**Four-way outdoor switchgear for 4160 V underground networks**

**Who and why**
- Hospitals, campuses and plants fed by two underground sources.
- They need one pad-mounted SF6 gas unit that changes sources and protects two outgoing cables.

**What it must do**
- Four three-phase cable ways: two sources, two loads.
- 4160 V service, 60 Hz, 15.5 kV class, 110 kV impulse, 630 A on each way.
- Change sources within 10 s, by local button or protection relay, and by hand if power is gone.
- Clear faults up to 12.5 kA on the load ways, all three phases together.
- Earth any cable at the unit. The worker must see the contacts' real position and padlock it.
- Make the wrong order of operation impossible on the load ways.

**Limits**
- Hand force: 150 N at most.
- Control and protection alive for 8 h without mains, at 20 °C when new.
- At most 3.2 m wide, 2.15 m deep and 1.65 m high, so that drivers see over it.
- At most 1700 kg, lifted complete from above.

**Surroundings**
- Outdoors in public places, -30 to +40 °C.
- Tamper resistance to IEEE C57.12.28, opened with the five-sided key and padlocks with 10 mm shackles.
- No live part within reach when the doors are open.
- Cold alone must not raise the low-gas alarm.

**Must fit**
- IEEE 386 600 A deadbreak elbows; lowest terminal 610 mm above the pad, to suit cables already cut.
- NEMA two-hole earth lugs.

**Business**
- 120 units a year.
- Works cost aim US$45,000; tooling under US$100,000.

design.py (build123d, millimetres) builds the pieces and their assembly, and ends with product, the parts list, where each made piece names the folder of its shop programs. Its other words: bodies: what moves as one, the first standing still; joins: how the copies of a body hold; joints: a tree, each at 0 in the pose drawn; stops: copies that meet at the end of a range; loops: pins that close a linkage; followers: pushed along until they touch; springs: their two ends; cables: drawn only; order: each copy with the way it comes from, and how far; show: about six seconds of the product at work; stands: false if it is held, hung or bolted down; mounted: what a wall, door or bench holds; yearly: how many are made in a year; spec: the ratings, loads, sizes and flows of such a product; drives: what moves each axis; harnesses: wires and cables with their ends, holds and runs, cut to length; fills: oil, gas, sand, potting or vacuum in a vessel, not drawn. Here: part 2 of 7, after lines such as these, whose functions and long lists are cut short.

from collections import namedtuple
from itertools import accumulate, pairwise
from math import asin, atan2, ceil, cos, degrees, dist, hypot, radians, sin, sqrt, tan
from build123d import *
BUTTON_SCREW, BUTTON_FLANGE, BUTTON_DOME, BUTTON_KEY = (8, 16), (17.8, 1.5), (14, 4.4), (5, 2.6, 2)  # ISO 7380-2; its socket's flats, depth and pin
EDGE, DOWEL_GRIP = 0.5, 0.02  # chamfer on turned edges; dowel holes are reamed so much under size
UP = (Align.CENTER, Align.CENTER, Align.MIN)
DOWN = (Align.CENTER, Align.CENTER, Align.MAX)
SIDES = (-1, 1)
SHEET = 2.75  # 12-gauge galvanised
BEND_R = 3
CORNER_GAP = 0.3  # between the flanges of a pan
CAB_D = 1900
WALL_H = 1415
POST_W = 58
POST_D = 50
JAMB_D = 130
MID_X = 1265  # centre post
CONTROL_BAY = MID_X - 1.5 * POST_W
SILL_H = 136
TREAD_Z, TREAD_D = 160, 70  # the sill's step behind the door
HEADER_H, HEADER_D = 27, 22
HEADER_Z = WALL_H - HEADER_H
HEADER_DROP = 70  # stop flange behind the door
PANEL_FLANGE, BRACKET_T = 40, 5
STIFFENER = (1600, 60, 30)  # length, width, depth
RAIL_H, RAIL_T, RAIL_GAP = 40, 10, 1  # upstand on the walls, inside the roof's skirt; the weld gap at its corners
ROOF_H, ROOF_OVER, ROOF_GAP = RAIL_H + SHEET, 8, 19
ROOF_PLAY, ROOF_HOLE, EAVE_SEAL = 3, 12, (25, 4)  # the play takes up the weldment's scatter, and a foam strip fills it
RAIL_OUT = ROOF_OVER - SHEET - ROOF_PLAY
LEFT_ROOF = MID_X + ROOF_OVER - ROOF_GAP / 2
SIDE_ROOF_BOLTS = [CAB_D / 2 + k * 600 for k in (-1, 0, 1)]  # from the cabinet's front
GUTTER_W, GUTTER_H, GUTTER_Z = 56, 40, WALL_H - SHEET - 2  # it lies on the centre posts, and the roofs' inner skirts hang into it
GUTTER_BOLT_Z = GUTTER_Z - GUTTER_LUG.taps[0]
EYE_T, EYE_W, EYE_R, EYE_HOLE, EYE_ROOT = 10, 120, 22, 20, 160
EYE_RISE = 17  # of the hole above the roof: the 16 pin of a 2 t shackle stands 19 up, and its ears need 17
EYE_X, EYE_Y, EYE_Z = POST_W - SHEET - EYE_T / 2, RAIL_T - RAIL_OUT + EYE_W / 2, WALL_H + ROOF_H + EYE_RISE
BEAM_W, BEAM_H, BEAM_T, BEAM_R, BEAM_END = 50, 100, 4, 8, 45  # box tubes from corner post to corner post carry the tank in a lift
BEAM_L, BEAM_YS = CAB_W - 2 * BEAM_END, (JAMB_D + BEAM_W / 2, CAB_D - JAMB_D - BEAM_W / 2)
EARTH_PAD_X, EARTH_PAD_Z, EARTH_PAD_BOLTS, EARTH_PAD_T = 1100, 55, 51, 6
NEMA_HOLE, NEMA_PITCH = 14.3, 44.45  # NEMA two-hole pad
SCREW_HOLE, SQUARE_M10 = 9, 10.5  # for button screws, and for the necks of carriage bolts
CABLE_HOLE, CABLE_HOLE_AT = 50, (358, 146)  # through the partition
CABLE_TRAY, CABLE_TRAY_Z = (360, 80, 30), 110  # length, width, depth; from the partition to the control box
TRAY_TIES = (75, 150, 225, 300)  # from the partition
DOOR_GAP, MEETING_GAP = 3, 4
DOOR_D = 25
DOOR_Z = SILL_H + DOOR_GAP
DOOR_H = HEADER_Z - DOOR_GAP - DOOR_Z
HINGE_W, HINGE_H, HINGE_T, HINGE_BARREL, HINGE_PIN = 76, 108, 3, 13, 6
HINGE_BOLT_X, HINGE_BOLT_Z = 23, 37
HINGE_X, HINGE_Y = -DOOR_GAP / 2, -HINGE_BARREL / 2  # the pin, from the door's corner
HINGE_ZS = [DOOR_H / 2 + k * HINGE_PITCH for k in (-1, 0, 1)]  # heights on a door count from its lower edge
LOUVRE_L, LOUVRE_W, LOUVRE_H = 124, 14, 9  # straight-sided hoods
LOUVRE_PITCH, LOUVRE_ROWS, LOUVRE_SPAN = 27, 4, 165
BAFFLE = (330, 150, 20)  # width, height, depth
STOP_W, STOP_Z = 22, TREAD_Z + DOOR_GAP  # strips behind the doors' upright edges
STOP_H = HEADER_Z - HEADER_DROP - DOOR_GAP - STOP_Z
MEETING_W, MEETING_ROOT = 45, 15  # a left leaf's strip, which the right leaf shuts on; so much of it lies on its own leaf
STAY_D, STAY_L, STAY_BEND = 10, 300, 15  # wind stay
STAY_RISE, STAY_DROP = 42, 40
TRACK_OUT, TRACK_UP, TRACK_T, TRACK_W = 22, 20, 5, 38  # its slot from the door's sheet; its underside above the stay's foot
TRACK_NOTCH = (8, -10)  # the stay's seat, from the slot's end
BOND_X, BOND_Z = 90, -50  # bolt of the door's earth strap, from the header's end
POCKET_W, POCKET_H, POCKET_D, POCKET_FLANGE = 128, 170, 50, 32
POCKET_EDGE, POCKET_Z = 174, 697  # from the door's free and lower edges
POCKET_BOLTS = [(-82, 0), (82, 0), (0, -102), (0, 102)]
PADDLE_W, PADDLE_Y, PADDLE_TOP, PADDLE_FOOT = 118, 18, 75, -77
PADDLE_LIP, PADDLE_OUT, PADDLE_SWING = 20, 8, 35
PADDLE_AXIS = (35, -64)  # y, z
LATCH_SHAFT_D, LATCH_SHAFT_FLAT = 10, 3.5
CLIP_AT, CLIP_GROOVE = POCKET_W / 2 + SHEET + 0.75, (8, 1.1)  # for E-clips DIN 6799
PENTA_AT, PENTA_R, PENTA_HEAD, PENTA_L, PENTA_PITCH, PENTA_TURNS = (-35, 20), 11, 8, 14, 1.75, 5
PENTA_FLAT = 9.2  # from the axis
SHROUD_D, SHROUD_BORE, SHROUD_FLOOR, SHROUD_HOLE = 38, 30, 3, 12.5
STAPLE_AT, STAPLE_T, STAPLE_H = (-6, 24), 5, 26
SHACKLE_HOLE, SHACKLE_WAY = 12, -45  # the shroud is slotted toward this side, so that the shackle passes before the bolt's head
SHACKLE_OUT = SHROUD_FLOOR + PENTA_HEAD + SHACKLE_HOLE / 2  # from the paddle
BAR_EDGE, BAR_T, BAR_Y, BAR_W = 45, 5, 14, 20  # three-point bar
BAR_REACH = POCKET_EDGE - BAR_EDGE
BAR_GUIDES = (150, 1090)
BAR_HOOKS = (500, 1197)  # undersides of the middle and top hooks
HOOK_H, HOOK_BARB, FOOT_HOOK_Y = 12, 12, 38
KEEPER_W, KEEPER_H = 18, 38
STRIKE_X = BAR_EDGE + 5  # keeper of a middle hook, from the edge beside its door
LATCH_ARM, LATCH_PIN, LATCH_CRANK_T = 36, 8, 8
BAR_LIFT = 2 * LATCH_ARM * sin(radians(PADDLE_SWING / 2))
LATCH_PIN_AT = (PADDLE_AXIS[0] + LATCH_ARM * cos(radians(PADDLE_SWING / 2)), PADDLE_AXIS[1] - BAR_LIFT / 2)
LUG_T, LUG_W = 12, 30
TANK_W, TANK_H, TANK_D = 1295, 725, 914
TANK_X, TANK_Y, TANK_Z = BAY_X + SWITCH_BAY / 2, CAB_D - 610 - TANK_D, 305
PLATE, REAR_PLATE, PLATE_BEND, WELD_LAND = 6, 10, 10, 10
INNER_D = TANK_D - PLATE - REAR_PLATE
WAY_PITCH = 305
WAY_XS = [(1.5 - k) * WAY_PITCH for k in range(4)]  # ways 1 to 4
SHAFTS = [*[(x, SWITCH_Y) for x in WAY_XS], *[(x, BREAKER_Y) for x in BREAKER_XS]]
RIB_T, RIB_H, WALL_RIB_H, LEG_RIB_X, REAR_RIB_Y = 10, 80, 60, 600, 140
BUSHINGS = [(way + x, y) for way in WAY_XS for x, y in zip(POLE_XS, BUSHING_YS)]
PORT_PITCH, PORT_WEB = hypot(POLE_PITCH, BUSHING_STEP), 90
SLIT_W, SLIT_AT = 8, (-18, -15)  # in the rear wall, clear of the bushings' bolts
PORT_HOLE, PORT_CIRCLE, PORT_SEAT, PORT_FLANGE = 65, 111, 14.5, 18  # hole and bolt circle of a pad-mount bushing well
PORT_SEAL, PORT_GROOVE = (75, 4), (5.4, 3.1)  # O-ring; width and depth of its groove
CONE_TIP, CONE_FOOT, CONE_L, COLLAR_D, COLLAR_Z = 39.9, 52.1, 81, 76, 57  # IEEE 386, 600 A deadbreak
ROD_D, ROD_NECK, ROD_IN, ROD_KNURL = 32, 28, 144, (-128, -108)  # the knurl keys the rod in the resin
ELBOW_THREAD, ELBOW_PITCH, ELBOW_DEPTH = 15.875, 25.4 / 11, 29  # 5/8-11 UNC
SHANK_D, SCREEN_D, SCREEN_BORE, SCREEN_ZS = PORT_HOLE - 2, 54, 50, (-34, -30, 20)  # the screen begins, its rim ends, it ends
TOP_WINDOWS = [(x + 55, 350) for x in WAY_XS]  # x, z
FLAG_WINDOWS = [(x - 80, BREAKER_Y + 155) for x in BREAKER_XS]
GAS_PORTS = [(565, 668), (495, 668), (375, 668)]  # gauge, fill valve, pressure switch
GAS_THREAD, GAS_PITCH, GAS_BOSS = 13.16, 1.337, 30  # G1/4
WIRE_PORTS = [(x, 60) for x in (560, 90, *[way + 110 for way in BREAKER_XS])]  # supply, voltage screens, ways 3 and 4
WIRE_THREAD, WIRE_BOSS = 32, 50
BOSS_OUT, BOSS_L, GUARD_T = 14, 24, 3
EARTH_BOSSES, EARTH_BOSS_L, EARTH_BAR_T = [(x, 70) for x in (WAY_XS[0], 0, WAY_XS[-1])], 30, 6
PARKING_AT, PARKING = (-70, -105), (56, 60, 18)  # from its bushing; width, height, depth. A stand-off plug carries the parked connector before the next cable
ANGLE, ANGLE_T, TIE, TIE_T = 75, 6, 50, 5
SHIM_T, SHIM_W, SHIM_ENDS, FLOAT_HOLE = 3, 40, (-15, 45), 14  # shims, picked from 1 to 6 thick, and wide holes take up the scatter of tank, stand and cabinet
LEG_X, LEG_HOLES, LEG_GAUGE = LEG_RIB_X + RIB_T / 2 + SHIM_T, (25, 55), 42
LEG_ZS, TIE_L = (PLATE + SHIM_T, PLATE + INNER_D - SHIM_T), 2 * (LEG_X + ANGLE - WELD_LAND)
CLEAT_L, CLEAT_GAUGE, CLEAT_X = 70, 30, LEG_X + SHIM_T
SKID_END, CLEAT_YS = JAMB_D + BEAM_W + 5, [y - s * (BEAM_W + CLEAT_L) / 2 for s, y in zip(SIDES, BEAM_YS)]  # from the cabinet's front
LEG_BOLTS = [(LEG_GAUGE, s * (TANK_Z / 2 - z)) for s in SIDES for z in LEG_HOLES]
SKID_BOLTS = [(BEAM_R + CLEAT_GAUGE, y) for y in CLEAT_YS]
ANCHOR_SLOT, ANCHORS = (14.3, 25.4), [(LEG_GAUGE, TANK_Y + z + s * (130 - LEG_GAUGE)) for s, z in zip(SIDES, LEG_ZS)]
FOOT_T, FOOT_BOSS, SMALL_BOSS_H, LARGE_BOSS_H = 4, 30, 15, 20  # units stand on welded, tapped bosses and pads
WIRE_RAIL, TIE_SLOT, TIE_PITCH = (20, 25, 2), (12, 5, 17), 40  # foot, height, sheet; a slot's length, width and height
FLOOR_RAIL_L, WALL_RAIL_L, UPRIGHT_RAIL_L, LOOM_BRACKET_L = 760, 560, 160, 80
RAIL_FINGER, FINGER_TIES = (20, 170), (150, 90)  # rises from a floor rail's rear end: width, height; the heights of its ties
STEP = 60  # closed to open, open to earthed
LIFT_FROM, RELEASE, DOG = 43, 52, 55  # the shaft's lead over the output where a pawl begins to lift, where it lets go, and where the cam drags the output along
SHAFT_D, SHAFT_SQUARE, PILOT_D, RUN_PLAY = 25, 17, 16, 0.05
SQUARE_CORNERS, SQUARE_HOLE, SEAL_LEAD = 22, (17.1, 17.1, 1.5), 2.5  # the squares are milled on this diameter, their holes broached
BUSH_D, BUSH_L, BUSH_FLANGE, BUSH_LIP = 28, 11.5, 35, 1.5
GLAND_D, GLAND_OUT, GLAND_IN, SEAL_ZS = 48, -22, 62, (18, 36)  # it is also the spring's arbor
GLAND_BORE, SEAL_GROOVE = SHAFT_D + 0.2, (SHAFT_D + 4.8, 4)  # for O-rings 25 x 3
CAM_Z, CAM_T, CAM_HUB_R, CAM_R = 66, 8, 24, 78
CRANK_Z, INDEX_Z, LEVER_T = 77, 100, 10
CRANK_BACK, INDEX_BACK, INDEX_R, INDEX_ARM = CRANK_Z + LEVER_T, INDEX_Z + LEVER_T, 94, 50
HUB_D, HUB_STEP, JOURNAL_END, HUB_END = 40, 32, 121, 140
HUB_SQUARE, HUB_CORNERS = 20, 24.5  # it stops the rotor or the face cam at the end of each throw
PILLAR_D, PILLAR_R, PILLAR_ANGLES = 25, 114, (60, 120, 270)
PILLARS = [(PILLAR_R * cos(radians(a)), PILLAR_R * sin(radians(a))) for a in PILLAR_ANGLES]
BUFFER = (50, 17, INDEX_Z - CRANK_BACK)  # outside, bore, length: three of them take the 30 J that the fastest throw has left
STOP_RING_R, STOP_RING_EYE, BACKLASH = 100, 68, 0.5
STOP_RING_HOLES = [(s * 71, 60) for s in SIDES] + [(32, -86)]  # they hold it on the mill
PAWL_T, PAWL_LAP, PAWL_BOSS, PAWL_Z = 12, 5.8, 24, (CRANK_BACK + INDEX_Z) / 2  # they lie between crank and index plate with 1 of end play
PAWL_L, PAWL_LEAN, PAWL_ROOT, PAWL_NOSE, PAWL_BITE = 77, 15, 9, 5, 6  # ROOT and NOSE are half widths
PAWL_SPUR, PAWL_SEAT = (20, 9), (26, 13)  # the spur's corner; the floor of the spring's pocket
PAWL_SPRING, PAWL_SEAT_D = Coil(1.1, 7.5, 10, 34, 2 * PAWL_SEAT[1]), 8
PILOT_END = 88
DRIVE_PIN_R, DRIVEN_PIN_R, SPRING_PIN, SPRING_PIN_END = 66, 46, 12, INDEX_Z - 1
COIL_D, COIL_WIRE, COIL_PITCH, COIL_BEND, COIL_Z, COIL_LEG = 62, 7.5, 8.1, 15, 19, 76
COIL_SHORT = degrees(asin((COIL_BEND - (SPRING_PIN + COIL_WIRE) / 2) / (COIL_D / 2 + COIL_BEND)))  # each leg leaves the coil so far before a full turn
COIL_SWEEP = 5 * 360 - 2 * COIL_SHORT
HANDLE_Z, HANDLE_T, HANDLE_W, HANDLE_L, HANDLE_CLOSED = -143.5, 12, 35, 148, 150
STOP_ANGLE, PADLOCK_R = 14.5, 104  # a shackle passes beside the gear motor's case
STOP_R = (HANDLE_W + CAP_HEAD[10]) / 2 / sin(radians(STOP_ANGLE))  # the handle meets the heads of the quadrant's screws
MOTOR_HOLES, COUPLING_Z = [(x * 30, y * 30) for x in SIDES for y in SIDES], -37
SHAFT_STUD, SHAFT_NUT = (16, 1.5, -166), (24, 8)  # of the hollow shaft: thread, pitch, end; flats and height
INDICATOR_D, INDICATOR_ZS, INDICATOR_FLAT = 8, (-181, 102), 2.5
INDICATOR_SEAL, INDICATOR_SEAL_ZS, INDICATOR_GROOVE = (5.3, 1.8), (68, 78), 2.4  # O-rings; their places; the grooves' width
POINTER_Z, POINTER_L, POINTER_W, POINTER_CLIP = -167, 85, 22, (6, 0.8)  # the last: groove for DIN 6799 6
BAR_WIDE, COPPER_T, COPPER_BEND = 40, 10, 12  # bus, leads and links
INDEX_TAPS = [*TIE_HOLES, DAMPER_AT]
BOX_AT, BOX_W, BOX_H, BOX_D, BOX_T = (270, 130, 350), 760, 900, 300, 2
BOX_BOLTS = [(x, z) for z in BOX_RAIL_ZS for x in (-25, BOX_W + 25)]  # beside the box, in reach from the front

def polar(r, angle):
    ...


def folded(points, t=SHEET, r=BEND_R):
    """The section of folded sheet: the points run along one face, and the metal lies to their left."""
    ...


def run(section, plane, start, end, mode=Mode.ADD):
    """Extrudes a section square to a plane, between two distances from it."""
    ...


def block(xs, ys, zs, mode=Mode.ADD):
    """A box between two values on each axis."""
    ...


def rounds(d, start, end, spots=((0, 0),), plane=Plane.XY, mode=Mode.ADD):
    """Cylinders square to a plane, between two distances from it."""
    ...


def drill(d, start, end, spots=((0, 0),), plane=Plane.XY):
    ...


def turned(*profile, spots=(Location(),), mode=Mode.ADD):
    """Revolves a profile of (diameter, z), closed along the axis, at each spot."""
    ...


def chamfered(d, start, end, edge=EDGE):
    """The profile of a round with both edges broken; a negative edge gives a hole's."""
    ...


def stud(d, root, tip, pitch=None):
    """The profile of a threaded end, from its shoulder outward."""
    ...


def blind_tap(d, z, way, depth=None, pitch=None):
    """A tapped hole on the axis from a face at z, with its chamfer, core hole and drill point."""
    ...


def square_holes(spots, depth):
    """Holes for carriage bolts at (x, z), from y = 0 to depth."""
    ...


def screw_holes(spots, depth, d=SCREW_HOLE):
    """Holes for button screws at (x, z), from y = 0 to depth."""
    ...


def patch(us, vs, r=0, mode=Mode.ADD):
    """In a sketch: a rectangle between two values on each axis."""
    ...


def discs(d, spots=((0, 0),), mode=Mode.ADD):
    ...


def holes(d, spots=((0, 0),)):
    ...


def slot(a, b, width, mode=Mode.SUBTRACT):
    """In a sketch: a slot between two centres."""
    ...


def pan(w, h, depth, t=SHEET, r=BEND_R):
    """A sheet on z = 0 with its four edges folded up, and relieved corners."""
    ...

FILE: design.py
def make_sleeve(outer, bore, length):
    """Any plain ring along z."""
    with BuildPart() as sleeve:
        rounds(outer, 0, length)
        drill(bore, 0, length)
    return sleeve.part


def make_coil(spring):
    """A compression spring, drawn as a tube of its fitted length."""
    return make_sleeve(spring.outer, spring.outer - 2 * spring.wire, spring.fitted)


def make_boss(outer, bore, length, edge=EDGE):
    """Turned, and drilled or tapped through."""
    with BuildPart() as boss:
        turned(*chamfered(outer, 0, length, edge))
        turned(*chamfered(bore, 0, length, -edge), mode=Mode.SUBTRACT)
    return boss.part


# ---------------------------------------------------------------- pieces: cabinet
def hinge_holes(x, z=0):
    return [(x, z + height + s * HINGE_BOLT_Z) for height in HINGE_ZS for s in SIDES]


def make_corner_post(right=False, hinged=True):
    with BuildPart() as post:
        run(folded([(0, POST_D), (0, 0), (POST_W, 0), (POST_W, JAMB_D)]), Plane.XY, 0, WALL_H)
        if hinged:
            screw_holes(hinge_holes(POST_W - HINGE_X - HINGE_BOLT_X, DOOR_Z), SHEET)
        if right:
            mirror(about=Plane.YZ, mode=Mode.REPLACE)
    return post.part


def make_centre_post(hinge_side=1):
    half = POST_W / 2
    with BuildPart() as post:
        run(folded([(-half, POST_D), (-half, 0), (half, 0), (half, POST_D)]), Plane.XY, 0, GUTTER_Z)
        screw_holes([*hinge_holes(hinge_side * (half - HINGE_X - HINGE_BOLT_X), DOOR_Z), (0, GUTTER_BOLT_Z)], SHEET)
    return post.part


def bar_x(bay):
    """Where the latch bar stands, from the left side of its opening."""
    return bay - DOOR_GAP - BAR_EDGE if bay == CONTROL_BAY else (bay + MEETING_GAP) / 2 + BAR_EDGE


def make_sill(bay):
    with BuildPart() as sill:
        run(folded([(TREAD_D, TREAD_Z), (DOOR_D, TREAD_Z), (DOOR_D, SILL_H), (0, SILL_H), (0, 0), (POST_D, 0)]), Plane.YZ, 0, bay)
        with Locations((bar_x(bay), FOOT_HOOK_Y + KEEPER_W / 2, TREAD_Z)):
            Box(KEEPER_W, KEEPER_W, SHEET, align=DOWN, mode=Mode.SUBTRACT)  # keeper of the lowest hook
        if bay == CONTROL_BAY:
            square_holes([(EARTH_PAD_X - POST_W + s * EARTH_PAD_BOLTS / 2, EARTH_PAD_Z) for s in SIDES], SHEET)
    return sill.part


def keeper(x, y, z):
    """The slot for a hook whose underside is at z."""
    block((x - KEEPER_W / 2, x + KEEPER_W / 2), (y, y + SHEET), (z - 1, z - 1 + KEEPER_H), Mode.SUBTRACT)


def make_header(bay):
    with BuildPart() as header:
        run(folded([(HEADER_D, HEADER_H), (0, HEADER_H), (0, 0), (DOOR_D, 0), (DOOR_D, -HEADER_DROP)]), Plane.YZ, 0, bay)
        keeper(bar_x(bay), DOOR_D, DOOR_Z + BAR_HOOKS[1] - HEADER_Z)
        drill(6.6, -DOOR_D, -DOOR_D - SHEET, [(x, BOND_Z) for x in ([BOND_X] if bay == CONTROL_BAY else [BOND_X, bay - BOND_X])], Plane.XZ)
    return header.part


def make_channel(length, height, flange):
    """Walls, stiffeners and rails: a web on y = 0 with its upper and lower edges folded in."""
    with BuildPart() as channel:
        run(folded([(flange, height), (0, height), (0, 0), (flange, 0)]), Plane.YZ, 0, length)
    return channel.part


def make_side_panel():
    return make_channel(CAB_D - 2 * POST_D, WALL_H, PANEL_FLANGE)


def make_rear_panel():
    return make_channel(CONTROL_BAY, WALL_H, PANEL_FLANGE)


def make_partition():
    with BuildPart() as partition:
        add(make_side_panel())
        drill(CABLE_HOLE, 0, -SHEET, [(CABLE_HOLE_AT[0] - POST_D, CABLE_HOLE_AT[1])], Plane.XZ)
        with Locations(*[(y - POST_D, PANEL_FLANGE / 2) for y in BEAM_YS]):
            Box(BEAM_W + 2, PANEL_FLANGE, BEAM_H, align=UP, mode=Mode.SUBTRACT)  # it stands on the base beams
    return partition.part


def make_base_beam():
    with BuildPart() as beam:
        with BuildSketch():
            RectangleRounded(BEAM_W, BEAM_H, BEAM_R)
            RectangleRounded(BEAM_W - 2 * BEAM_T, BEAM_H - 2 * BEAM_T, BEAM_R - BEAM_T, mode=Mode.SUBTRACT)
        extrude(amount=BEAM_L)
    return beam.part


def make_box_rail():  # carries the control box
    with BuildPart() as rail:
        add(make_channel(MID_X - POST_W / 2 - SHEET, *STIFFENER[1:]))
        drill(11, 0, -SHEET, [(BOX_AT[0] + x - SHEET, STIFFENER[1] / 2) for x, _ in BOX_BOLTS[:2]], Plane.XZ)
    return rail.part


def make_cable_tray():
    with BuildPart() as tray:
        add(make_channel(*CABLE_TRAY))
        with BuildSketch(Plane.XZ):
            with Locations(*[(x, CABLE_TRAY[1] / 2) for x in TRAY_TIES]), GridLocations(0, 2 * TIE_SLOT[0], 1, 2):
                SlotOverall(*TIE_SLOT[:2])
        extrude(amount=-SHEET, mode=Mode.SUBTRACT)
    return tray.part


def make_tapped_bar(bar):  # roof rails, hinge bars and the gutter's lugs
    with BuildPart() as flat:
        block((0, bar.length), (0, bar.t), (-bar.width / 2, bar.width / 2))
        screw_holes([(x, 0) for x in bar.taps], bar.t, BUTTON_SCREW[0])
    return flat.part


def make_eave_seal(rail, side):
    """Stuck round the three rails of the left (-1) or right (1) roof; drawn from the front one."""
    (height, t), depth = EAVE_SEAL, CAB_D + 2 * RAIL_OUT
    start, corner = (0, rail.length)[::side]
    with BuildPart() as seal:
        with BuildSketch() as plan:
            patch((start, corner + side * t), (-t, depth + t))
            fillet(plan.vertices().group_by(Axis.X)[::side][-1], t)
            patch((start, corner), (0, depth), mode=Mode.SUBTRACT)
        extrude(amount=height / 2, both=True)
        drill(SCREW_HOLE, t, -depth - t, [(x, 0) for x in rail.taps], Plane.XZ)
        drill(SCREW_HOLE, corner, corner + side * t, [(y + RAIL_OUT, 0) for y in SIDE_ROOF_BOLTS], Plane.YZ)
    return seal.part


def make_roof(width, bolts):
    depth = CAB_D + 2 * ROOF_OVER
    end, inward = (0, 1) if width == LEFT_ROOF else (width, -1)
    with BuildPart() as roof:
        with Locations(Location((0, depth, ROOF_H), (180, 0, 0))):
            add(pan(width, depth, ROOF_H))
        screw_holes([(x, RAIL_H / 2) for x in bolts], depth, ROOF_HOLE)
        drill(ROOF_HOLE, end, end + inward * SHEET, [(ROOF_OVER + y, RAIL_H / 2) for y in SIDE_ROOF_BOLTS], Plane.YZ)
        with Locations(*[(end + inward * (ROOF_OVER + EYE_X), ROOF_OVER + y, ROOF_H) for y in (EYE_Y, CAB_D - EYE_Y)]):
            Box(EYE_T + 2 * ROOF_PLAY, EYE_W + 2 * ROOF_PLAY, SHEET, align=DOWN, mode=Mode.SUBTRACT)  # caulked round the lifting eyes
    return roof.part


def make_gutter():  # its open ends spill outside the centre posts
    half = GUTTER_W / 2
    with BuildPart() as gutter:
        run(folded([(-half, GUTTER_H), (-half, 0), (half, 0), (half, GUTTER_H)]), Plane.XZ, -CAB_D - RAIL_OUT, RAIL_OUT)
    return gutter.part


def make_lifting_eye():
    with BuildPart() as eye:
        with BuildSketch():
            Polygon((-EYE_W / 2, -EYE_ROOT), (EYE_W / 2, -EYE_ROOT), (EYE_W / 2, -EYE_RISE), polar(EYE_R, 45), polar(EYE_R, 135), (-EYE_W / 2, -EYE_RISE), align=None)
            Circle(EYE_R)
            holes(EYE_HOLE)
        extrude(amount=EYE_T / 2, both=True)
    return eye.part


def make_earth_pad():  # NEMA two-hole pad
    with BuildPart() as pad:
        run(folded([(100, 40), (0, 40), (0, -20)], EARTH_PAD_T, 8), Plane.YZ, -45, 45)
        square_holes([(s * EARTH_PAD_BOLTS / 2, 0) for s in SIDES], EARTH_PAD_T)
        drill(NEMA_HOLE, 0, 40, [(s * NEMA_PITCH / 2, 75) for s in SIDES])
    return pad.part


def make_pad_bracket():  # clamps the wall's flange to the pad
    with BuildPart() as bracket:
        run(folded([(-30, SHEET), (3, SHEET), (22, 0), (75, 0)], BRACKET_T, BRACKET_T), Plane.YZ, -25, 25)
        drill(NEMA_HOLE, 0, BRACKET_T, [(0, 52)])
    return bracket.part


def make_door_stop(strike=False, width=STOP_W, root=0):
    with BuildPart() as strip:
        block((-root, width - root), (0, SHEET), (0, STOP_H))
        if strike:  # a tab takes the middle hook
            z = DOOR_Z + BAR_HOOKS[0] - STOP_Z
            block((0, STRIKE_X + KEEPER_W + 4), (0, SHEET), (z - 22, z + KEEPER_H + 20))
            keeper(STRIKE_X, 0, z)
    return strip.part


def make_meeting_strip():  # the latched right leaf holds the left one shut by it, and it closes the gap between them
    return make_door_stop(True, MEETING_W, MEETING_ROOT)


# ---------------------------------------------------------------- pieces: doors
def louvre_hood():
    """Stands out to -y, with its slit on z = 0."""
    half = LOUVRE_L / 2
    with BuildPart() as hood:
        with BuildSketch(Plane.YZ):
            Polygon((0, 0), (0, LOUVRE_W), (-LOUVRE_H, 0), align=None)
        extrude(amount=half, both=True)
        with BuildSketch():
            Polygon((-half, 0), (LOUVRE_H - half, -LOUVRE_H), (half - LOUVRE_H, -LOUVRE_H), (half, 0), align=None)
        extrude(amount=LOUVRE_W, mode=Mode.INTERSECT)
    return hood.part


def louvre_slits(width, louvre_z):
    return [(width / 2 + s * LOUVRE_SPAN / 2, louvre_z + k * LOUVRE_PITCH) for s in SIDES for k in range(LOUVRE_ROWS)]


def make_door(width, louvre_z, pocket, right=False):
    """The hinged edge is on x = 0. Without louvre_z it has no louvres."""
    hood = louvre_hood()
    with BuildPart() as door:
        with Locations(Location((0, 0, DOOR_H), (-90, 0, 0))):
            add(pan(width, DOOR_H, DOOR_D))
        if louvre_z:
            for y, mode in ((0, Mode.ADD), (SHEET, Mode.SUBTRACT)):
                with Locations(*[(x, y, z) for x, z in louvre_slits(width, louvre_z)]):
                    add(hood, mode=mode)
        screw_holes(hinge_holes(HINGE_X + HINGE_BOLT_X), SHEET)
        if pocket:
            with Locations((width - POCKET_EDGE, SHEET / 2, POCKET_Z)):
                Box(POCKET_W, SHEET, POCKET_H, mode=Mode.SUBTRACT)
            screw_holes([(width - POCKET_EDGE + x, POCKET_Z + z) for x, z in POCKET_BOLTS], SHEET)
        if right:
            mirror(about=Plane.YZ, mode=Mode.REPLACE)
    return door.part


def make_baffle():  # keeps wires and rain from passing the louvres
    w, h, d = BAFFLE
    with BuildPart() as baffle:
        run(folded([(-w / 2 - 22, 0), (-w / 2, 0), (-w / 2, d), (w / 2, d), (w / 2, 0), (w / 2 + 22, 0)]), Plane.XY, 0, h)
    return baffle.part


def make_hinge_leaf(side, fixed):
    """The pin stands on z; the fixed leaf has the lower knuckle and the headed pin."""
    end = -HINGE_H / 2 if fixed else HINGE_H / 2 - 2
    with BuildPart() as leaf:
        block((side * (HINGE_BARREL / 2 + 1), side * HINGE_W / 2), (-HINGE_Y - HINGE_T, -HINGE_Y), (-HINGE_H / 2, HINGE_H / 2))
        block((0, side * HINGE_BARREL), (-HINGE_Y - HINGE_T, -HINGE_Y), (0, end))
        rounds(HINGE_BARREL, 0, end)
        screw_holes([(side * HINGE_BOLT_X, s * HINGE_BOLT_Z) for s in SIDES], -HINGE_Y)
        if fixed:
            rounds(HINGE_PIN, 0, HINGE_H / 2)
            rounds(HINGE_BARREL - 2, HINGE_H / 2 - 1.8, HINGE_H / 2)
        else:
            drill(HINGE_PIN + 0.2, 0, end)
    return leaf.part


def make_stay():
    with BuildPart() as stay:
        with BuildLine():
            FilletPolyline((0, 0, 0), (0, 0, STAY_RISE), (STAY_L, 0, STAY_RISE), (STAY_L, 0, STAY_RISE - STAY_DROP), radius=STAY_BEND)
        with BuildSketch():
            Circle(STAY_D / 2)
        sweep()
        chamfer(stay.faces().filter_by(GeomType.PLANE).edges(), 1)
    return stay.part


def stay_tip(stay, angle):
    """How far along the door the stay's tip stands when the door is so far open."""
    pivot = (Vector(stay.pivot[:2]) - Vector(stay.pin)).rotate(Axis.Z, angle) + Vector(stay.pin)
    return pivot.X + sqrt(STAY_L**2 - (pivot.Y - stay.track_y) ** 2)


def make_stay_track(stay):
    """The slot runs along y = 0. A push on the open door drives the stay into the notch; drawn back into the slot by hand, it lets the door shut."""
    width, shut, wide = STAY_D + 0.6, stay_tip(stay, 0), stay_tip(stay, stay.swing)
    end = wide + 0.3
    seat = (end + TRACK_NOTCH[0], TRACK_NOTCH[1])
    with BuildPart() as track:
        with BuildSketch():
            patch((round(wide) - 20, round(shut) + 25), (-TRACK_OUT, TRACK_W - TRACK_OUT))
            slot((end, 0), (shut + 6, 0), width)
            for x in (end, seat[0]):  # the lead-in, and the square wall that holds
                slot((x, 0), seat, width)
        extrude(amount=TRACK_T / 2, both=True)
    return track.part


# ---------------------------------------------------------------- pieces: door latch
def make_pocket():
    x, z, flange = POCKET_W / 2, POCKET_H / 2, POCKET_FLANGE
    wall = (2 * SHEET + BEND_R, POCKET_D - BEND_R)
    with BuildPart() as pocket:
        run(folded([(-x - flange, SHEET), (-x, SHEET), (-x, POCKET_D), (x, POCKET_D), (x, SHEET), (x + flange, SHEET)]), Plane.XY, BEND_R - z, z - BEND_R)
        run(folded([(SHEET, z + flange), (SHEET, z), (POCKET_D, z), (POCKET_D, -z), (SHEET, -z), (SHEET, -z - flange)]), Plane.YZ, BEND_R - x, x - BEND_R)
        for s in SIDES:  # the walls meet at the corners, and are welded there
            block((-x - SHEET, x + SHEET), wall, (s * z, s * (z + SHEET)))
            block((s * x, s * (x + SHEET)), wall, (CORNER_GAP - z, z - CORNER_GAP))
        screw_holes(POCKET_BOLTS, 2 * SHEET)
        drill(LATCH_SHAFT_D + 0.3, -POCKET_W, POCKET_W, [PADDLE_AXIS], Plane.YZ)
    return pocket.part


def flatted(d, flat):
    """A round with a flat at +x."""
    with BuildSketch() as section:
        Circle(d / 2)
        patch((flat, d), (-d, d), mode=Mode.SUBTRACT)
    return section.sketch


def make_paddle():
    half, ear_y, ear_top = PADDLE_W / 2, PADDLE_AXIS[0] + 9, PADDLE_AXIS[1] + 11
    with BuildPart() as paddle:
        run(folded([(-PADDLE_OUT + SHEET, PADDLE_TOP - PADDLE_LIP), (-PADDLE_OUT + SHEET, PADDLE_TOP - SHEET), (PADDLE_Y, PADDLE_TOP - SHEET), (PADDLE_Y, ear_top + 3)]), Plane.YZ, -half, half)
        block((7 - half, half - 7), (PADDLE_Y, PADDLE_Y + SHEET), (ear_top, ear_top + 3))  # between the ears' reliefs
        run(folded([(-half, ear_y), (-half, PADDLE_Y), (half, PADDLE_Y), (half, ear_y)]), Plane.XY, PADDLE_FOOT, ear_top)
        fillet(paddle.edges().filter_by(Axis.X).group_by(Axis.Y)[-1], 8)
        run(Pos(*PADDLE_AXIS) * flatted(LATCH_SHAFT_D + 0.2, LATCH_SHAFT_FLAT + 0.1), Plane.YZ, -half, half, Mode.SUBTRACT)
        drill(14, 0, -POCKET_D, [PENTA_AT], Plane.XZ)
        with Locations((STAPLE_AT[0], PADDLE_Y, STAPLE_AT[1] + 4)):
            Box(STAPLE_T + 3, 4 * SHEET, STAPLE_H + 14, mode=Mode.SUBTRACT)
    return paddle.part


def make_shroud():
    top = PADDLE_Y + PADDLE_OUT
    with BuildPart() as shroud:
        turned(*chamfered(SHROUD_D, 0, top))
        turned((SHROUD_HOLE, 0), (SHROUD_HOLE, SHROUD_FLOOR), (SHROUD_BORE, SHROUD_FLOOR), *chamfered(SHROUD_BORE, 0, top, -EDGE)[2:], mode=Mode.SUBTRACT)
        with Locations(Location((0, 0, SHACKLE_OUT), SHACKLE_WAY)):
            Box(SHROUD_D, 2 * SHROUD_D, SHACKLE_HOLE, align=(Align.MIN, Align.CENTER, Align.CENTER), mode=Mode.SUBTRACT)
    return shroud.part


def make_penta_bolt():  # five-sided head to IEEE C57.12.28
    with BuildPart() as bolt:
        with BuildSketch():
            RegularPolygon(PENTA_FLAT, 5, major_radius=False, rotation=90)
        extrude(amount=PENTA_HEAD)
        turned((2 * PENTA_R, 0), *chamfered(2 * PENTA_R, 0, PENTA_HEAD, 1.5)[2:], mode=Mode.INTERSECT)
        turned(*stud(12, 0, -PENTA_L))
    return bolt.part


def make_staple():
    """Stands on the pocket's back and takes the padlock in front of the paddle."""
    eye = POCKET_D - PADDLE_Y + SHACKLE_OUT
    with BuildPart() as staple:
        with BuildSketch():
            patch((0, eye), (-STAPLE_H / 2, STAPLE_H / 2))
            discs(STAPLE_H, [(eye, 0)])
            holes(SHACKLE_HOLE, [(eye, 0)])
        extrude(amount=STAPLE_T / 2, both=True)
    return staple.part


def make_latch_shaft():
    start, end = -POCKET_W / 2 - SHEET - 6, BAR_REACH - BAR_T / 2 - 1
    with BuildPart() as shaft:
        turned(*chamfered(LATCH_SHAFT_D, start, end))
        block((LATCH_SHAFT_FLAT, LATCH_SHAFT_D), (-LATCH_SHAFT_D, LATCH_SHAFT_D), (start, end), Mode.SUBTRACT)
        with Locations(*[(0, 0, s * CLIP_AT - CLIP_GROOVE[1] / 2) for s in SIDES]):
            add(make_sleeve(LATCH_SHAFT_D, *CLIP_GROOVE), mode=Mode.SUBTRACT)
    return shaft.part


def make_latch_crank():
    pin = polar(LATCH_ARM, -PADDLE_SWING / 2)
    with BuildPart() as crank:
        with BuildSketch():
            slot((0, 0), pin, 22, Mode.ADD)
            add(flatted(LATCH_SHAFT_D + 0.2, LATCH_SHAFT_FLAT + 0.1), mode=Mode.SUBTRACT)
            holes(LATCH_PIN - DOWEL_GRIP, [pin])
        extrude(amount=LATCH_CRANK_T / 2, both=True)
    return crank.part


def make_latch_bar():
    """Drawn flat: x is the depth behind the door's face, y the height on the door."""
    pin_y, pin_z = LATCH_PIN_AT[0], POCKET_Z + LATCH_PIN_AT[1]
    foot = TREAD_Z + 1 - DOOR_Z
    with BuildPart() as bar:
        with BuildSketch():
            patch((BAR_Y - BAR_W / 2, BAR_Y + BAR_W / 2), (foot, BAR_HOOKS[1] + HOOK_H))
            for z, throat in [(foot, FOOT_HOOK_Y + 0.3), *[(z, DOOR_D + SHEET + 0.3) for z in BAR_HOOKS]]:  # the barbs' ramps draw the door in
                Polygon((BAR_Y, z), (throat, z), (throat, z - 6), (throat + 4, z - HOOK_BARB), (throat + 13, z - HOOK_BARB), (throat + 13, z + HOOK_H), (BAR_Y, z + HOOK_H), align=None)
            patch((BAR_Y, pin_y + 14), (pin_z - 12, pin_z + 12))
            slot((pin_y - 1, pin_z), (pin_y + 3, pin_z), LATCH_PIN + 0.3)
            for z in BAR_GUIDES:
                slot((BAR_Y, z - 0.15), (BAR_Y, z - BAR_LIFT + 0.15), 8.3)
        extrude(amount=BAR_T / 2, both=True)
    return bar.part


def make_bar_lug():
    with BuildPart() as lug:
        block((SHEET - BAR_Y, BAR_W / 2), (-LUG_W / 2, LUG_W / 2), (-LUG_T, 0))
        drill(6, 0, -LUG_T)
    return lug.part


# ---------------------------------------------------------------- pieces: tank and stand
SIDE_VIEW = Plane((0, 0, 0), x_dir=(0, 0, 1), z_dir=(-1, 0, 0))  # sketches in z and y


def make_tank_trough():
    half, top = TANK_W / 2, TANK_H - PLATE
    with BuildPart() as trough:
        run(folded([(-half, top), (-half, 0), (half, 0), (half, top)], PLATE, PLATE_BEND), Plane.XY, 0, INNER_D)
    return trough.part


def make_tank_wall(front):
    with BuildPart() as wall:
        with BuildSketch():
            patch((-TANK_W / 2 - WELD_LAND, TANK_W / 2 + WELD_LAND), (-WELD_LAND, TANK_H + WELD_LAND), 10)
            if front:
                holes(PORT_HOLE, FLAG_WINDOWS)
                holes(GLAND_D + 0.2, SHAFTS)
                holes(GAS_BOSS + 0.2, GAS_PORTS)
                holes(WIRE_BOSS + 0.2, WIRE_PORTS)
            else:  # a slit, filled with stainless weld, joins the holes of each way, so that no magnetic ring closes round a single phase
                holes(PORT_HOLE, BUSHINGS)
                for ends in zip(BUSHINGS[::3], BUSHINGS[2::3]):
                    slot(*[(x + SLIT_AT[0], y + SLIT_AT[1]) for x, y in ends], SLIT_W)
        extrude(amount=PLATE if front else REAR_PLATE)
    return wall.part


def make_tank_lid():
    with BuildPart() as lid:
        block((-TANK_W / 2 - WELD_LAND, TANK_W / 2 + WELD_LAND), (-PLATE, 0), (PLATE, PLATE + INNER_D))
        drill(PORT_HOLE, 0, PLATE, TOP_WINDOWS, Plane.XZ)
    return lid.part


def leg_taps():
    return [(x, y) for x in (SHIM_T + LEG_GAUGE, INNER_D - SHIM_T - LEG_GAUGE) for y in LEG_HOLES]


def make_tank_rib(legs=False):
    """Stands on y = 0. The large holes take lifting shackles."""
    with BuildPart() as rib:
        with BuildSketch():
            patch((0, INNER_D), (0, RIB_H))
            holes(30, [(x, RIB_H / 2) for x in (120, INNER_D - 120)])
            if legs:
                holes(10, leg_taps())
        extrude(amount=RIB_T / 2, both=True)
    return rib.part


def make_wall_rib(length, ties=()):
    with BuildPart() as rib:
        Box(length, RIB_T, WALL_RIB_H, align=UP)
        chamfer(rib.edges().filter_by(Axis.Y).group_by(Axis.Z)[-1], 30)
        if ties:
            drill(RIB_T, -RIB_T, RIB_T, ties, Plane.XZ)
    return rib.part


def make_wire_rail(length):
    """Its foot lies on z = 0. The wires are tied to the bridges over its slots."""
    (foot, height, t), (slot_l, slot_w, slot_z) = WIRE_RAIL, TIE_SLOT
    with BuildPart() as rail:
        run(folded([(0, height), (0, 0), (foot, 0)], t, t), Plane.YZ, -length / 2, length / 2)
        with BuildSketch(Plane.XZ):
            with Locations((0, slot_z)), GridLocations(TIE_PITCH, 0, length // TIE_PITCH, 1):
                SlotOverall(slot_l, slot_w)
        extrude(amount=-t, mode=Mode.SUBTRACT)
    return rail.part


def make_floor_rail():
    """Its finger takes the wires that come down from the bushings."""
    (w, h), end, t = RAIL_FINGER, FLOOR_RAIL_L / 2, WIRE_RAIL[2]
    with BuildPart() as rail:
        add(make_wire_rail(FLOOR_RAIL_L))
        with BuildSketch(Plane.XZ) as finger:
            patch((end - w, end), (WIRE_RAIL[1], h))
            fillet(finger.vertices().group_by(Axis.Y)[-1], w / 4)
            with Locations(*[(end - w / 2, z) for z in FINGER_TIES]):
                SlotOverall(*TIE_SLOT[:2], rotation=90, mode=Mode.SUBTRACT)
        extrude(amount=-t)
    return rail.part


def make_foot_pad(feet, tap, height):
    """Flat bar along x, tapped for two feet of a unit."""
    span = dist(*feet)
    with BuildPart() as pad:
        Box(span + FOOT_BOSS, FOOT_BOSS, height, align=DOWN)
        drill(tap, 0, -height, [(s * span / 2, 0) for s in SIDES])
    return pad.part


def port_bolts():
    return [polar(PORT_CIRCLE / 2, a) for a in (0, 120, 240)]


def port_flange(hole=11):
    """The three-cornered outline of bushings, windows and their seats."""
    with BuildSketch() as flange:
        with BuildLine():
            for a in (0, 120, 240):
                ThreePointArc(polar(74, a), polar(50, a + 60), polar(74, a + 120))
        make_face()
        fillet(flange.vertices(), 13)
        holes(hole, port_bolts())
    return flange.sketch


def make_port_seat(ports=((0, 0),)):
    """For one window, or for the three bushings of a way."""
    outer, (width, depth) = PORT_SEAL[0] + 2 * PORT_SEAL[1], PORT_GROOVE
    with BuildPart() as seat:
        with BuildSketch():
            for a, b in pairwise(ports):
                slot(a, b, PORT_WEB, Mode.ADD)
            with Locations(*ports):
                add(port_flange(10))
            holes(10, [(x + u, y + v) for x, y in ports for u, v in port_bolts()])
            holes(PORT_HOLE, ports)
        extrude(amount=PORT_SEAT, dir=(0, 0, 1))
        with Locations(*[(x, y, PORT_SEAT - depth) for x, y in ports]):
            add(make_sleeve(outer, outer - 2 * width, depth), mode=Mode.SUBTRACT)
    return seat.part


def rod_neck():
    return [(ROD_D, COLLAR_Z - 10), (ROD_NECK, COLLAR_Z)]


def make_bushing_rod():
    tip = COLLAR_Z + CONE_L
    with BuildPart() as rod:
        turned(*chamfered(ROD_D, -ROD_IN, 0, 1)[:2], *rod_neck(), (ROD_NECK, tip))
        blind_tap(ELBOW_THREAD, tip, -1, ELBOW_DEPTH, ELBOW_PITCH)
        blind_tap(10, -ROD_IN, 1)
    return rod.part


def make_voltage_screen():
    """35 pF to the rod. Its rim centres it in the mould, and takes the lead."""
    start, rim, end = SCREEN_ZS
    with BuildPart() as screen:
        turned((SHANK_D, start), (SHANK_D, rim), (SCREEN_D, rim), *chamfered(SCREEN_D, rim, end)[2:])
        turned(*chamfered(SCREEN_BORE, start, end, -EDGE), mode=Mode.SUBTRACT)
    return screen.part


def make_bushing(sensing=False):
    shank, inner, tip = SHANK_D / 2, 10 - ROD_IN, COLLAR_Z + CONE_L
    with BuildPart() as bushing:
        with BuildSketch(Plane.XZ):
            Polygon((0, inner), (ROD_D / 2 + 8, inner), (shank, inner / 2), (shank, PORT_SEAT), (COLLAR_D / 2, PORT_SEAT), (COLLAR_D / 2, COLLAR_Z),
                    (CONE_FOOT / 2, COLLAR_Z), (CONE_TIP / 2, tip), (0, tip), align=None)
        revolve()
        run(port_flange(), Plane.XY, PORT_SEAT, PORT_SEAT + PORT_FLANGE)
        turned((ROD_D, inner), *rod_neck(), (ROD_NECK, tip), mode=Mode.SUBTRACT)
        if sensing:
            add(make_voltage_screen(), mode=Mode.SUBTRACT)
    return bushing.part


def make_window():
    with BuildPart() as window:
        run(port_flange(), Plane.XY, PORT_SEAT, PORT_SEAT + PORT_FLANGE)
    return window.part


def make_parking_stand():
    w, h, d = PARKING
    with BuildPart() as stand:
        run(folded([(w / 2, 0), (w / 2, d), (-w / 2, d), (-w / 2, 0)], GUARD_T), Plane.XZ, -h / 2, h / 2)
        with BuildSketch():
            slot((0, 0), (0, h), 20, Mode.ADD)
        extrude(amount=d, mode=Mode.SUBTRACT)
    return stand.part


def make_gauge_guard():
    with BuildPart() as guard:
        run(folded([(48, -25), (48, 48), (-100, 48), (-100, -25)], GUARD_T), Plane.XY, -70, 0)
    return guard.part


def make_earth_bus():
    with BuildPart() as bus:
        with BuildSketch():
            RectangleRounded(4 * WAY_PITCH, BAR_WIDE, 4)
            holes(NEMA_HOLE, [(x, 0) for x, _ in EARTH_BOSSES])
            holes(NEMA_HOLE, [(x + u, 0) for x in WAY_XS for u in (70, 70 + NEMA_PITCH)])  # a NEMA two-hole pad for each way
        extrude(amount=EARTH_BAR_T)
    return bus.part


def make_post(d, length, tap, foot_tap=0):
    """Round bar, tapped at its top or at both ends."""
    with BuildPart() as post:
        turned(*chamfered(d, 0, length))
        blind_tap(tap, length, -1)
        if foot_tap:
            blind_tap(foot_tap, 0, 1)
    return post.part


def angle_iron(side, t, start, end):
    """The heel lies on the z axis."""
    block((0, side), (0, t), (start, end))
    block((0, t), (0, side), (start, end))


def make_leg():
    with BuildPart() as leg:
        angle_iron(ANGLE, ANGLE_T, -TANK_Z / 2, TANK_Z / 2)
        drill(FLOAT_HOLE, 0, -ANGLE_T, LEG_BOLTS, Plane.XZ)  # the lower pair is plug-welded
    return leg.part


def make_skid(mirrored=False):
    """z counts from the cabinet's front."""
    with BuildPart() as skid:
        run(folded([(0, ANGLE), (0, 0), (ANGLE, 0)], ANGLE_T, ANGLE_T), Plane.XY, SKID_END, CAB_D - SKID_END)
        drill(FLOAT_HOLE, 0, ANGLE_T, SKID_BOLTS, Plane.YZ)
        with BuildSketch(Plane.XZ):
            with Locations(*ANCHORS):
                SlotOverall(ANCHOR_SLOT[1], ANCHOR_SLOT[0])
        extrude(amount=-ANGLE_T, mode=Mode.SUBTRACT)
        if mirrored:
            mirror(about=Plane.YZ, mode=Mode.REPLACE)
    return skid.part


def make_cross_tie():
    with BuildPart() as tie:
        angle_iron(TIE, TIE_T, -TIE_L / 2, TIE_L / 2)
    return tie.part

def make_cleat():
    """Welded end-on to a base beam, and bolted to a skid."""
    with BuildPart() as cleat:
        angle_iron(TIE, TIE_T, -CLEAT_L / 2, CLEAT_L / 2)
        drill(FLOAT_HOLE, 0, TIE_T, [(CLEAT_GAUGE, 0)], Plane.YZ)
    return cleat.part


def make_shim():
    """Slips over bolts that are already in."""
    with BuildPart() as shim:
        with BuildSketch():
            patch(SHIM_ENDS, (-SHIM_W / 2, SHIM_W / 2), 4)
            slot((0, 0), (SHIM_ENDS[1], 0), 11)
        extrude(amount=SHIM_T)
    return shim.part


# ---------------------------------------------------------------- pieces: spring operator
def square_drive():
    """In a sketch: the hole for a shaft's square."""
    RectangleRounded(*SQUARE_HOLE, mode=Mode.SUBTRACT)


def mill_square(start, end, angle=0, flats=SHAFT_SQUARE):
    """Four flats on a shaft."""
    with BuildSketch() as waste:
        Circle(SQUARE_CORNERS)
        Rectangle(flats, flats, rotation=angle, mode=Mode.SUBTRACT)
    run(waste.sketch, Plane.XY, start, end, Mode.SUBTRACT)


def sector(r0, r1, a0, a1):
    with BuildSketch() as part_ring:
        with BuildLine():
            for r in (r0, r1):
                ThreePointArc(polar(r, a0), polar(r, (a0 + a1) / 2), polar(r, a1))
            for a in (a0, a1):
                Line(polar(r0, a), polar(r1, a))
        make_face()
    return part_ring.sketch


def make_shaft_gland():
    """A bush at each end, and two O-rings between them."""
    seat = [(BUSH_D + 1, 0), (BUSH_D, 1), (BUSH_D, BUSH_L), (GLAND_BORE, BUSH_L + SEAL_LEAD)]
    with BuildPart() as gland:
        turned(*chamfered(GLAND_D, GLAND_OUT, GLAND_IN, 1))
        turned(*[(d, GLAND_OUT + z) for d, z in seat], *[(d, GLAND_IN - z) for d, z in seat[::-1]], mode=Mode.SUBTRACT)
        for z in SEAL_ZS:
            drill(SEAL_GROOVE[0], z - SEAL_GROOVE[1] / 2, z + SEAL_GROOVE[1] / 2)
    return gland.part


def make_operating_shaft(hollow=False):
    """A switch's shaft is hollow for the indicator rod, and takes its handle under a nut."""
    collar, end, journal, cam_back = GLAND_IN + BUSH_LIP + 0.1, HANDLE_Z - HANDLE_T + 0.5, SHAFT_D - RUN_PLAY, CAM_Z + CAM_T
    with BuildPart() as shaft:
        turned(*chamfered(SQUARE_CORNERS, end, HANDLE_Z)[:2], (SQUARE_CORNERS, HANDLE_Z), (journal, HANDLE_Z + SEAL_LEAD), (journal, collar), (HUB_STEP, collar), (HUB_STEP, CAM_Z),
               (SQUARE_CORNERS, CAM_Z), (SQUARE_CORNERS, cam_back), (PILOT_D - RUN_PLAY, cam_back), *chamfered(PILOT_D - RUN_PLAY, cam_back, PILOT_END, 1)[2:])
        mill_square(CAM_Z, cam_back)
        mill_square(end, HANDLE_Z, HANDLE_CLOSED)
        if hollow:
            d, pitch, tip = SHAFT_STUD
            turned(*stud(d, end, tip, pitch))
            turned(*chamfered(INDICATOR_D + 0.2, tip, PILOT_END, -EDGE), mode=Mode.SUBTRACT)
            drill(8, -SHAFT_D, SHAFT_D, [(0, COUPLING_Z)], Plane.XZ)
        else:
            blind_tap(10, end, 1)
    return shaft.part


def make_indicator_rod():
    """Knurled into the output hub, it brings the rotor's own position out through the shaft."""
    (start, end), clip_z = INDICATOR_ZS, POINTER_Z - GUARD_T - POINTER_CLIP[1]
    with BuildPart() as rod:
        turned(*chamfered(INDICATOR_D, start, end))
        with Locations(*[(0, 0, z - INDICATOR_GROOVE / 2) for z in INDICATOR_SEAL_ZS]):
            add(make_sleeve(INDICATOR_D, INDICATOR_SEAL[0], INDICATOR_GROOVE), mode=Mode.SUBTRACT)
        with Locations((0, 0, clip_z)):
            add(make_sleeve(INDICATOR_D, *POINTER_CLIP), mode=Mode.SUBTRACT)
        block((INDICATOR_FLAT, INDICATOR_D), (-INDICATOR_D, INDICATOR_D), (start, POINTER_Z), Mode.SUBTRACT)
    return rod.part


def make_pointer():
    with BuildPart() as pointer:
        with BuildSketch() as outline:
            Polygon((0, -POINTER_W / 2), (POINTER_L, -3), (POINTER_L, 3), (0, POINTER_W / 2), align=None)
            fillet(outline.vertices().group_by(Axis.X)[-1], 2)
            Circle(POINTER_W / 2)
            add(flatted(INDICATOR_D + 0.1, INDICATOR_FLAT + 0.05), mode=Mode.SUBTRACT)
        extrude(amount=GUARD_T)
    return pointer.part


def make_release_cam():
    """Its pin winds the spring and lifts a pawl. The crank's pin runs in the slot, whose ends are the dogs that shear stuck contacts free."""
    play = 0.5
    reach = DOG - degrees(play / DRIVEN_PIN_R)
    with BuildPart() as cam:
        with BuildSketch() as outline:
            add(sector(CAM_HUB_R / 2, CAM_R, 160 - DOG, 200 + DOG))
            Circle(CAM_HUB_R)
            fillet(outline.vertices(), 10)
            SlotArc(Edge.make_circle(DRIVEN_PIN_R, start_angle=180 - reach, end_angle=180 + reach), SPRING_PIN + 2 * play, mode=Mode.SUBTRACT)
            holes(SPRING_PIN - DOWEL_GRIP, [(-DRIVE_PIN_R, 0)])
            square_drive()
        extrude(amount=CAM_T, dir=(0, 0, 1))
    return cam.part


def spring_legs():
    return [(s * (SPRING_PIN + COIL_WIRE) / 2, z) for s, z in zip(SIDES, (0, COIL_PITCH * COIL_SWEEP / 360))]  # y, z


def make_operator_spring():
    """Wound left-handed. The legs straddle the pins of cam and crank, so that it winds tighter whichever way the shaft turns."""
    (y0, z0), (y1, z1) = spring_legs()
    knee = -(COIL_D / 2 + COIL_BEND) * cos(radians(COIL_SHORT))
    with BuildPart() as spring:
        with Locations((0, 0, z0 - COIL_WIRE / 2)):
            add(make_sleeve(COIL_D + COIL_WIRE, COIL_D - COIL_WIRE, z1 - z0 + COIL_WIRE))
        for s, (y, z) in zip(SIDES, spring_legs()):
            with BuildLine() as leg:
                Line((-COIL_LEG, y, z), (knee, y, z))
                TangentArc((knee, y, z), (*polar(COIL_D / 2, 180 + s * COIL_SHORT), z), tangent=(1, 0, 0))
            sweep(Plane.YZ.offset(-COIL_LEG) * Pos(y, z) * Face(Wire.make_circle(COIL_WIRE / 2 - 0.01)), leg.wire())
    return spring.part


def make_output_hub(stock=0):
    """Welded to its crank, and hardened with it. stock: left on the journal and in the pilot's bore for grinding."""
    front, shoulder, end = CAM_Z + CAM_T + 0.2, INDEX_Z - BUSH_LIP - 0.2, HUB_END - 0.5
    journal, pilot = SHAFT_D - RUN_PLAY + 2 * stock, PILOT_D - 2 * stock
    with BuildPart() as hub:
        turned(*chamfered(HUB_D, front, CRANK_Z)[:2], (HUB_D, CRANK_Z), (HUB_STEP, CRANK_Z), *chamfered(HUB_STEP, CRANK_Z, shoulder)[2:], (journal, shoulder),
               (journal, JOURNAL_END - EDGE), (HUB_CORNERS, JOURNAL_END), *chamfered(HUB_CORNERS, JOURNAL_END, end, 1.5)[2:])
        mill_square(JOURNAL_END, end, flats=HUB_SQUARE)
        turned((PILOT_D + 2 * EDGE, front), (pilot, front + EDGE + stock), (pilot, PILOT_END + 2), mode=Mode.SUBTRACT)
        blind_tap(10, end, -1)
        drill(INDICATOR_D - RUN_PLAY, PILOT_END, INDICATOR_ZS[1])
    return hub.part


def make_output_crank():
    with BuildPart() as crank:
        with BuildSketch() as outline:
            slot((0, 0), (-DRIVEN_PIN_R, 0), 56, Mode.ADD)
            Circle(DRIVE_PIN_R - SPRING_PIN / 2 - 1, mode=Mode.INTERSECT)
            fillet(outline.vertices().group_by(Axis.X)[0], 6)
            holes(HUB_STEP + 0.2)
            holes(SPRING_PIN - DOWEL_GRIP, [(-DRIVEN_PIN_R, 0)])
        extrude(amount=LEVER_T)
    return crank.part


def on_pawl(along, out):
    """A point so far along a pawl from its pivot, and so far outside its centre line."""
    return Vector(DRIVEN_PIN_R, 0) + Vector(out, along).rotate(Axis.Z, PAWL_LEAN)


def make_pawl(stock=0):
    """A strut from the crank's pin to a tooth of the stop ring. Two, one turned over, are half-lapped on that pin: each stops one way of turning, and the one for opening, the harder blow, lies next to the crank. stock: left on the nose for grinding."""
    pivot, (x, y) = (DRIVEN_PIN_R, 0), PAWL_SPUR
    with BuildPart() as pawl:
        with BuildSketch() as outline:
            Polygon(on_pawl(0, PAWL_ROOT), on_pawl(PAWL_L + stock, PAWL_NOSE), on_pawl(PAWL_L + stock, -PAWL_NOSE), on_pawl(PAWL_L / 3, -PAWL_ROOT), (x, 2 * y), (x, y), (DRIVEN_PIN_R, y), align=None)
            fillet(outline.vertices().sort_by_distance(on_pawl(PAWL_L / 3, -PAWL_ROOT))[0], 6)
            discs(PAWL_BOSS, [pivot])
            holes(SPRING_PIN + 0.1, [pivot])
        extrude(amount=PAWL_T / 2, both=True)
        drill(PAWL_BOSS + 1, PAWL_T / 2 - PAWL_LAP, -PAWL_T, [pivot])
        drill(PAWL_SEAT_D, -y, -PAWL_SEAT[1], [(PAWL_SEAT[0], 0)], Plane.XZ)
    return pawl.part


def make_stop_ring():
    """Three teeth face each pawl. The pawl that was lifted over one tooth falls at once and lands on the next; the other ratchets, and drops in against rebound."""
    tip, root = on_pawl(PAWL_L + BACKLASH, PAWL_NOSE - PAWL_BITE), on_pawl(PAWL_L + BACKLASH, PAWL_NOSE - BACKLASH)
    faces = [[point.rotate(Axis.Z, -k * STEP) for point in face] for face in ([Vector(p.X, -p.Y) for p in (tip, root)], [root, tip]) for k in (2, 1, 0)]
    with BuildSketch() as teeth:
        with BuildLine():
            for (a, b), (c, _) in pairwise(faces + faces[:1]):
                Line(a, b)
                low, high = sorted((b.length, c.length))
                ThreePointArc(b, (b + c).normalized() * (low + 3 * high) / 4, c)
        make_face()
        fillet(teeth.vertices().sort_by_distance((0, 0))[len(faces):], 3)
    with BuildPart() as ring:
        with BuildSketch() as outline:
            Circle(STOP_RING_R)
            discs(STOP_RING_EYE, PILLARS)
            fillet(roots(outline, STOP_RING_R), 20)
            holes(BUFFER[0] + 0.1, PILLARS)
            holes(8.5, STOP_RING_HOLES)
            add(teeth.sketch, rotation=180, mode=Mode.SUBTRACT)
        extrude(amount=PAWL_T, dir=(0, 0, 1))
    return ring.part


def roots(outline, r):
    """The corners where arms leave a disc."""
    return [v for v in outline.vertices() if abs(hypot(v.X, v.Y) - r) < 0.01 and abs(v.Y) > 1]


def make_index_plate():
    """Carries the hub's bush and the switch or interrupter, and shuts in the pawls and the stop ring."""
    with BuildPart() as plate:
        with BuildSketch() as outline:
            Circle(INDEX_R)
            for pillar in PILLARS:
                slot((0, 0), pillar, INDEX_ARM, Mode.ADD)
            fillet(roots(outline, INDEX_R), 12)
            holes(BUSH_D)
            holes(11, PILLARS)
            holes(10, INDEX_TAPS)
        extrude(amount=LEVER_T)
    return plate.part


def make_operator_pillar():
    """Its spigot carries a buffer."""
    shoulder, top = CRANK_BACK - PLATE, INDEX_Z - PLATE
    with BuildPart() as pillar:
        turned(*chamfered(PILLAR_D, 0, shoulder), (BUFFER[1], shoulder), *chamfered(BUFFER[1], shoulder, top)[2:])
        blind_tap(10, top, -1)
    return pillar.part


def stop_screw_at(steps):
    """Before the closed position for 0, else behind that many steps."""
    return polar(STOP_R, HANDLE_CLOSED - steps * STEP + (-STOP_ANGLE if steps else STOP_ANGLE))
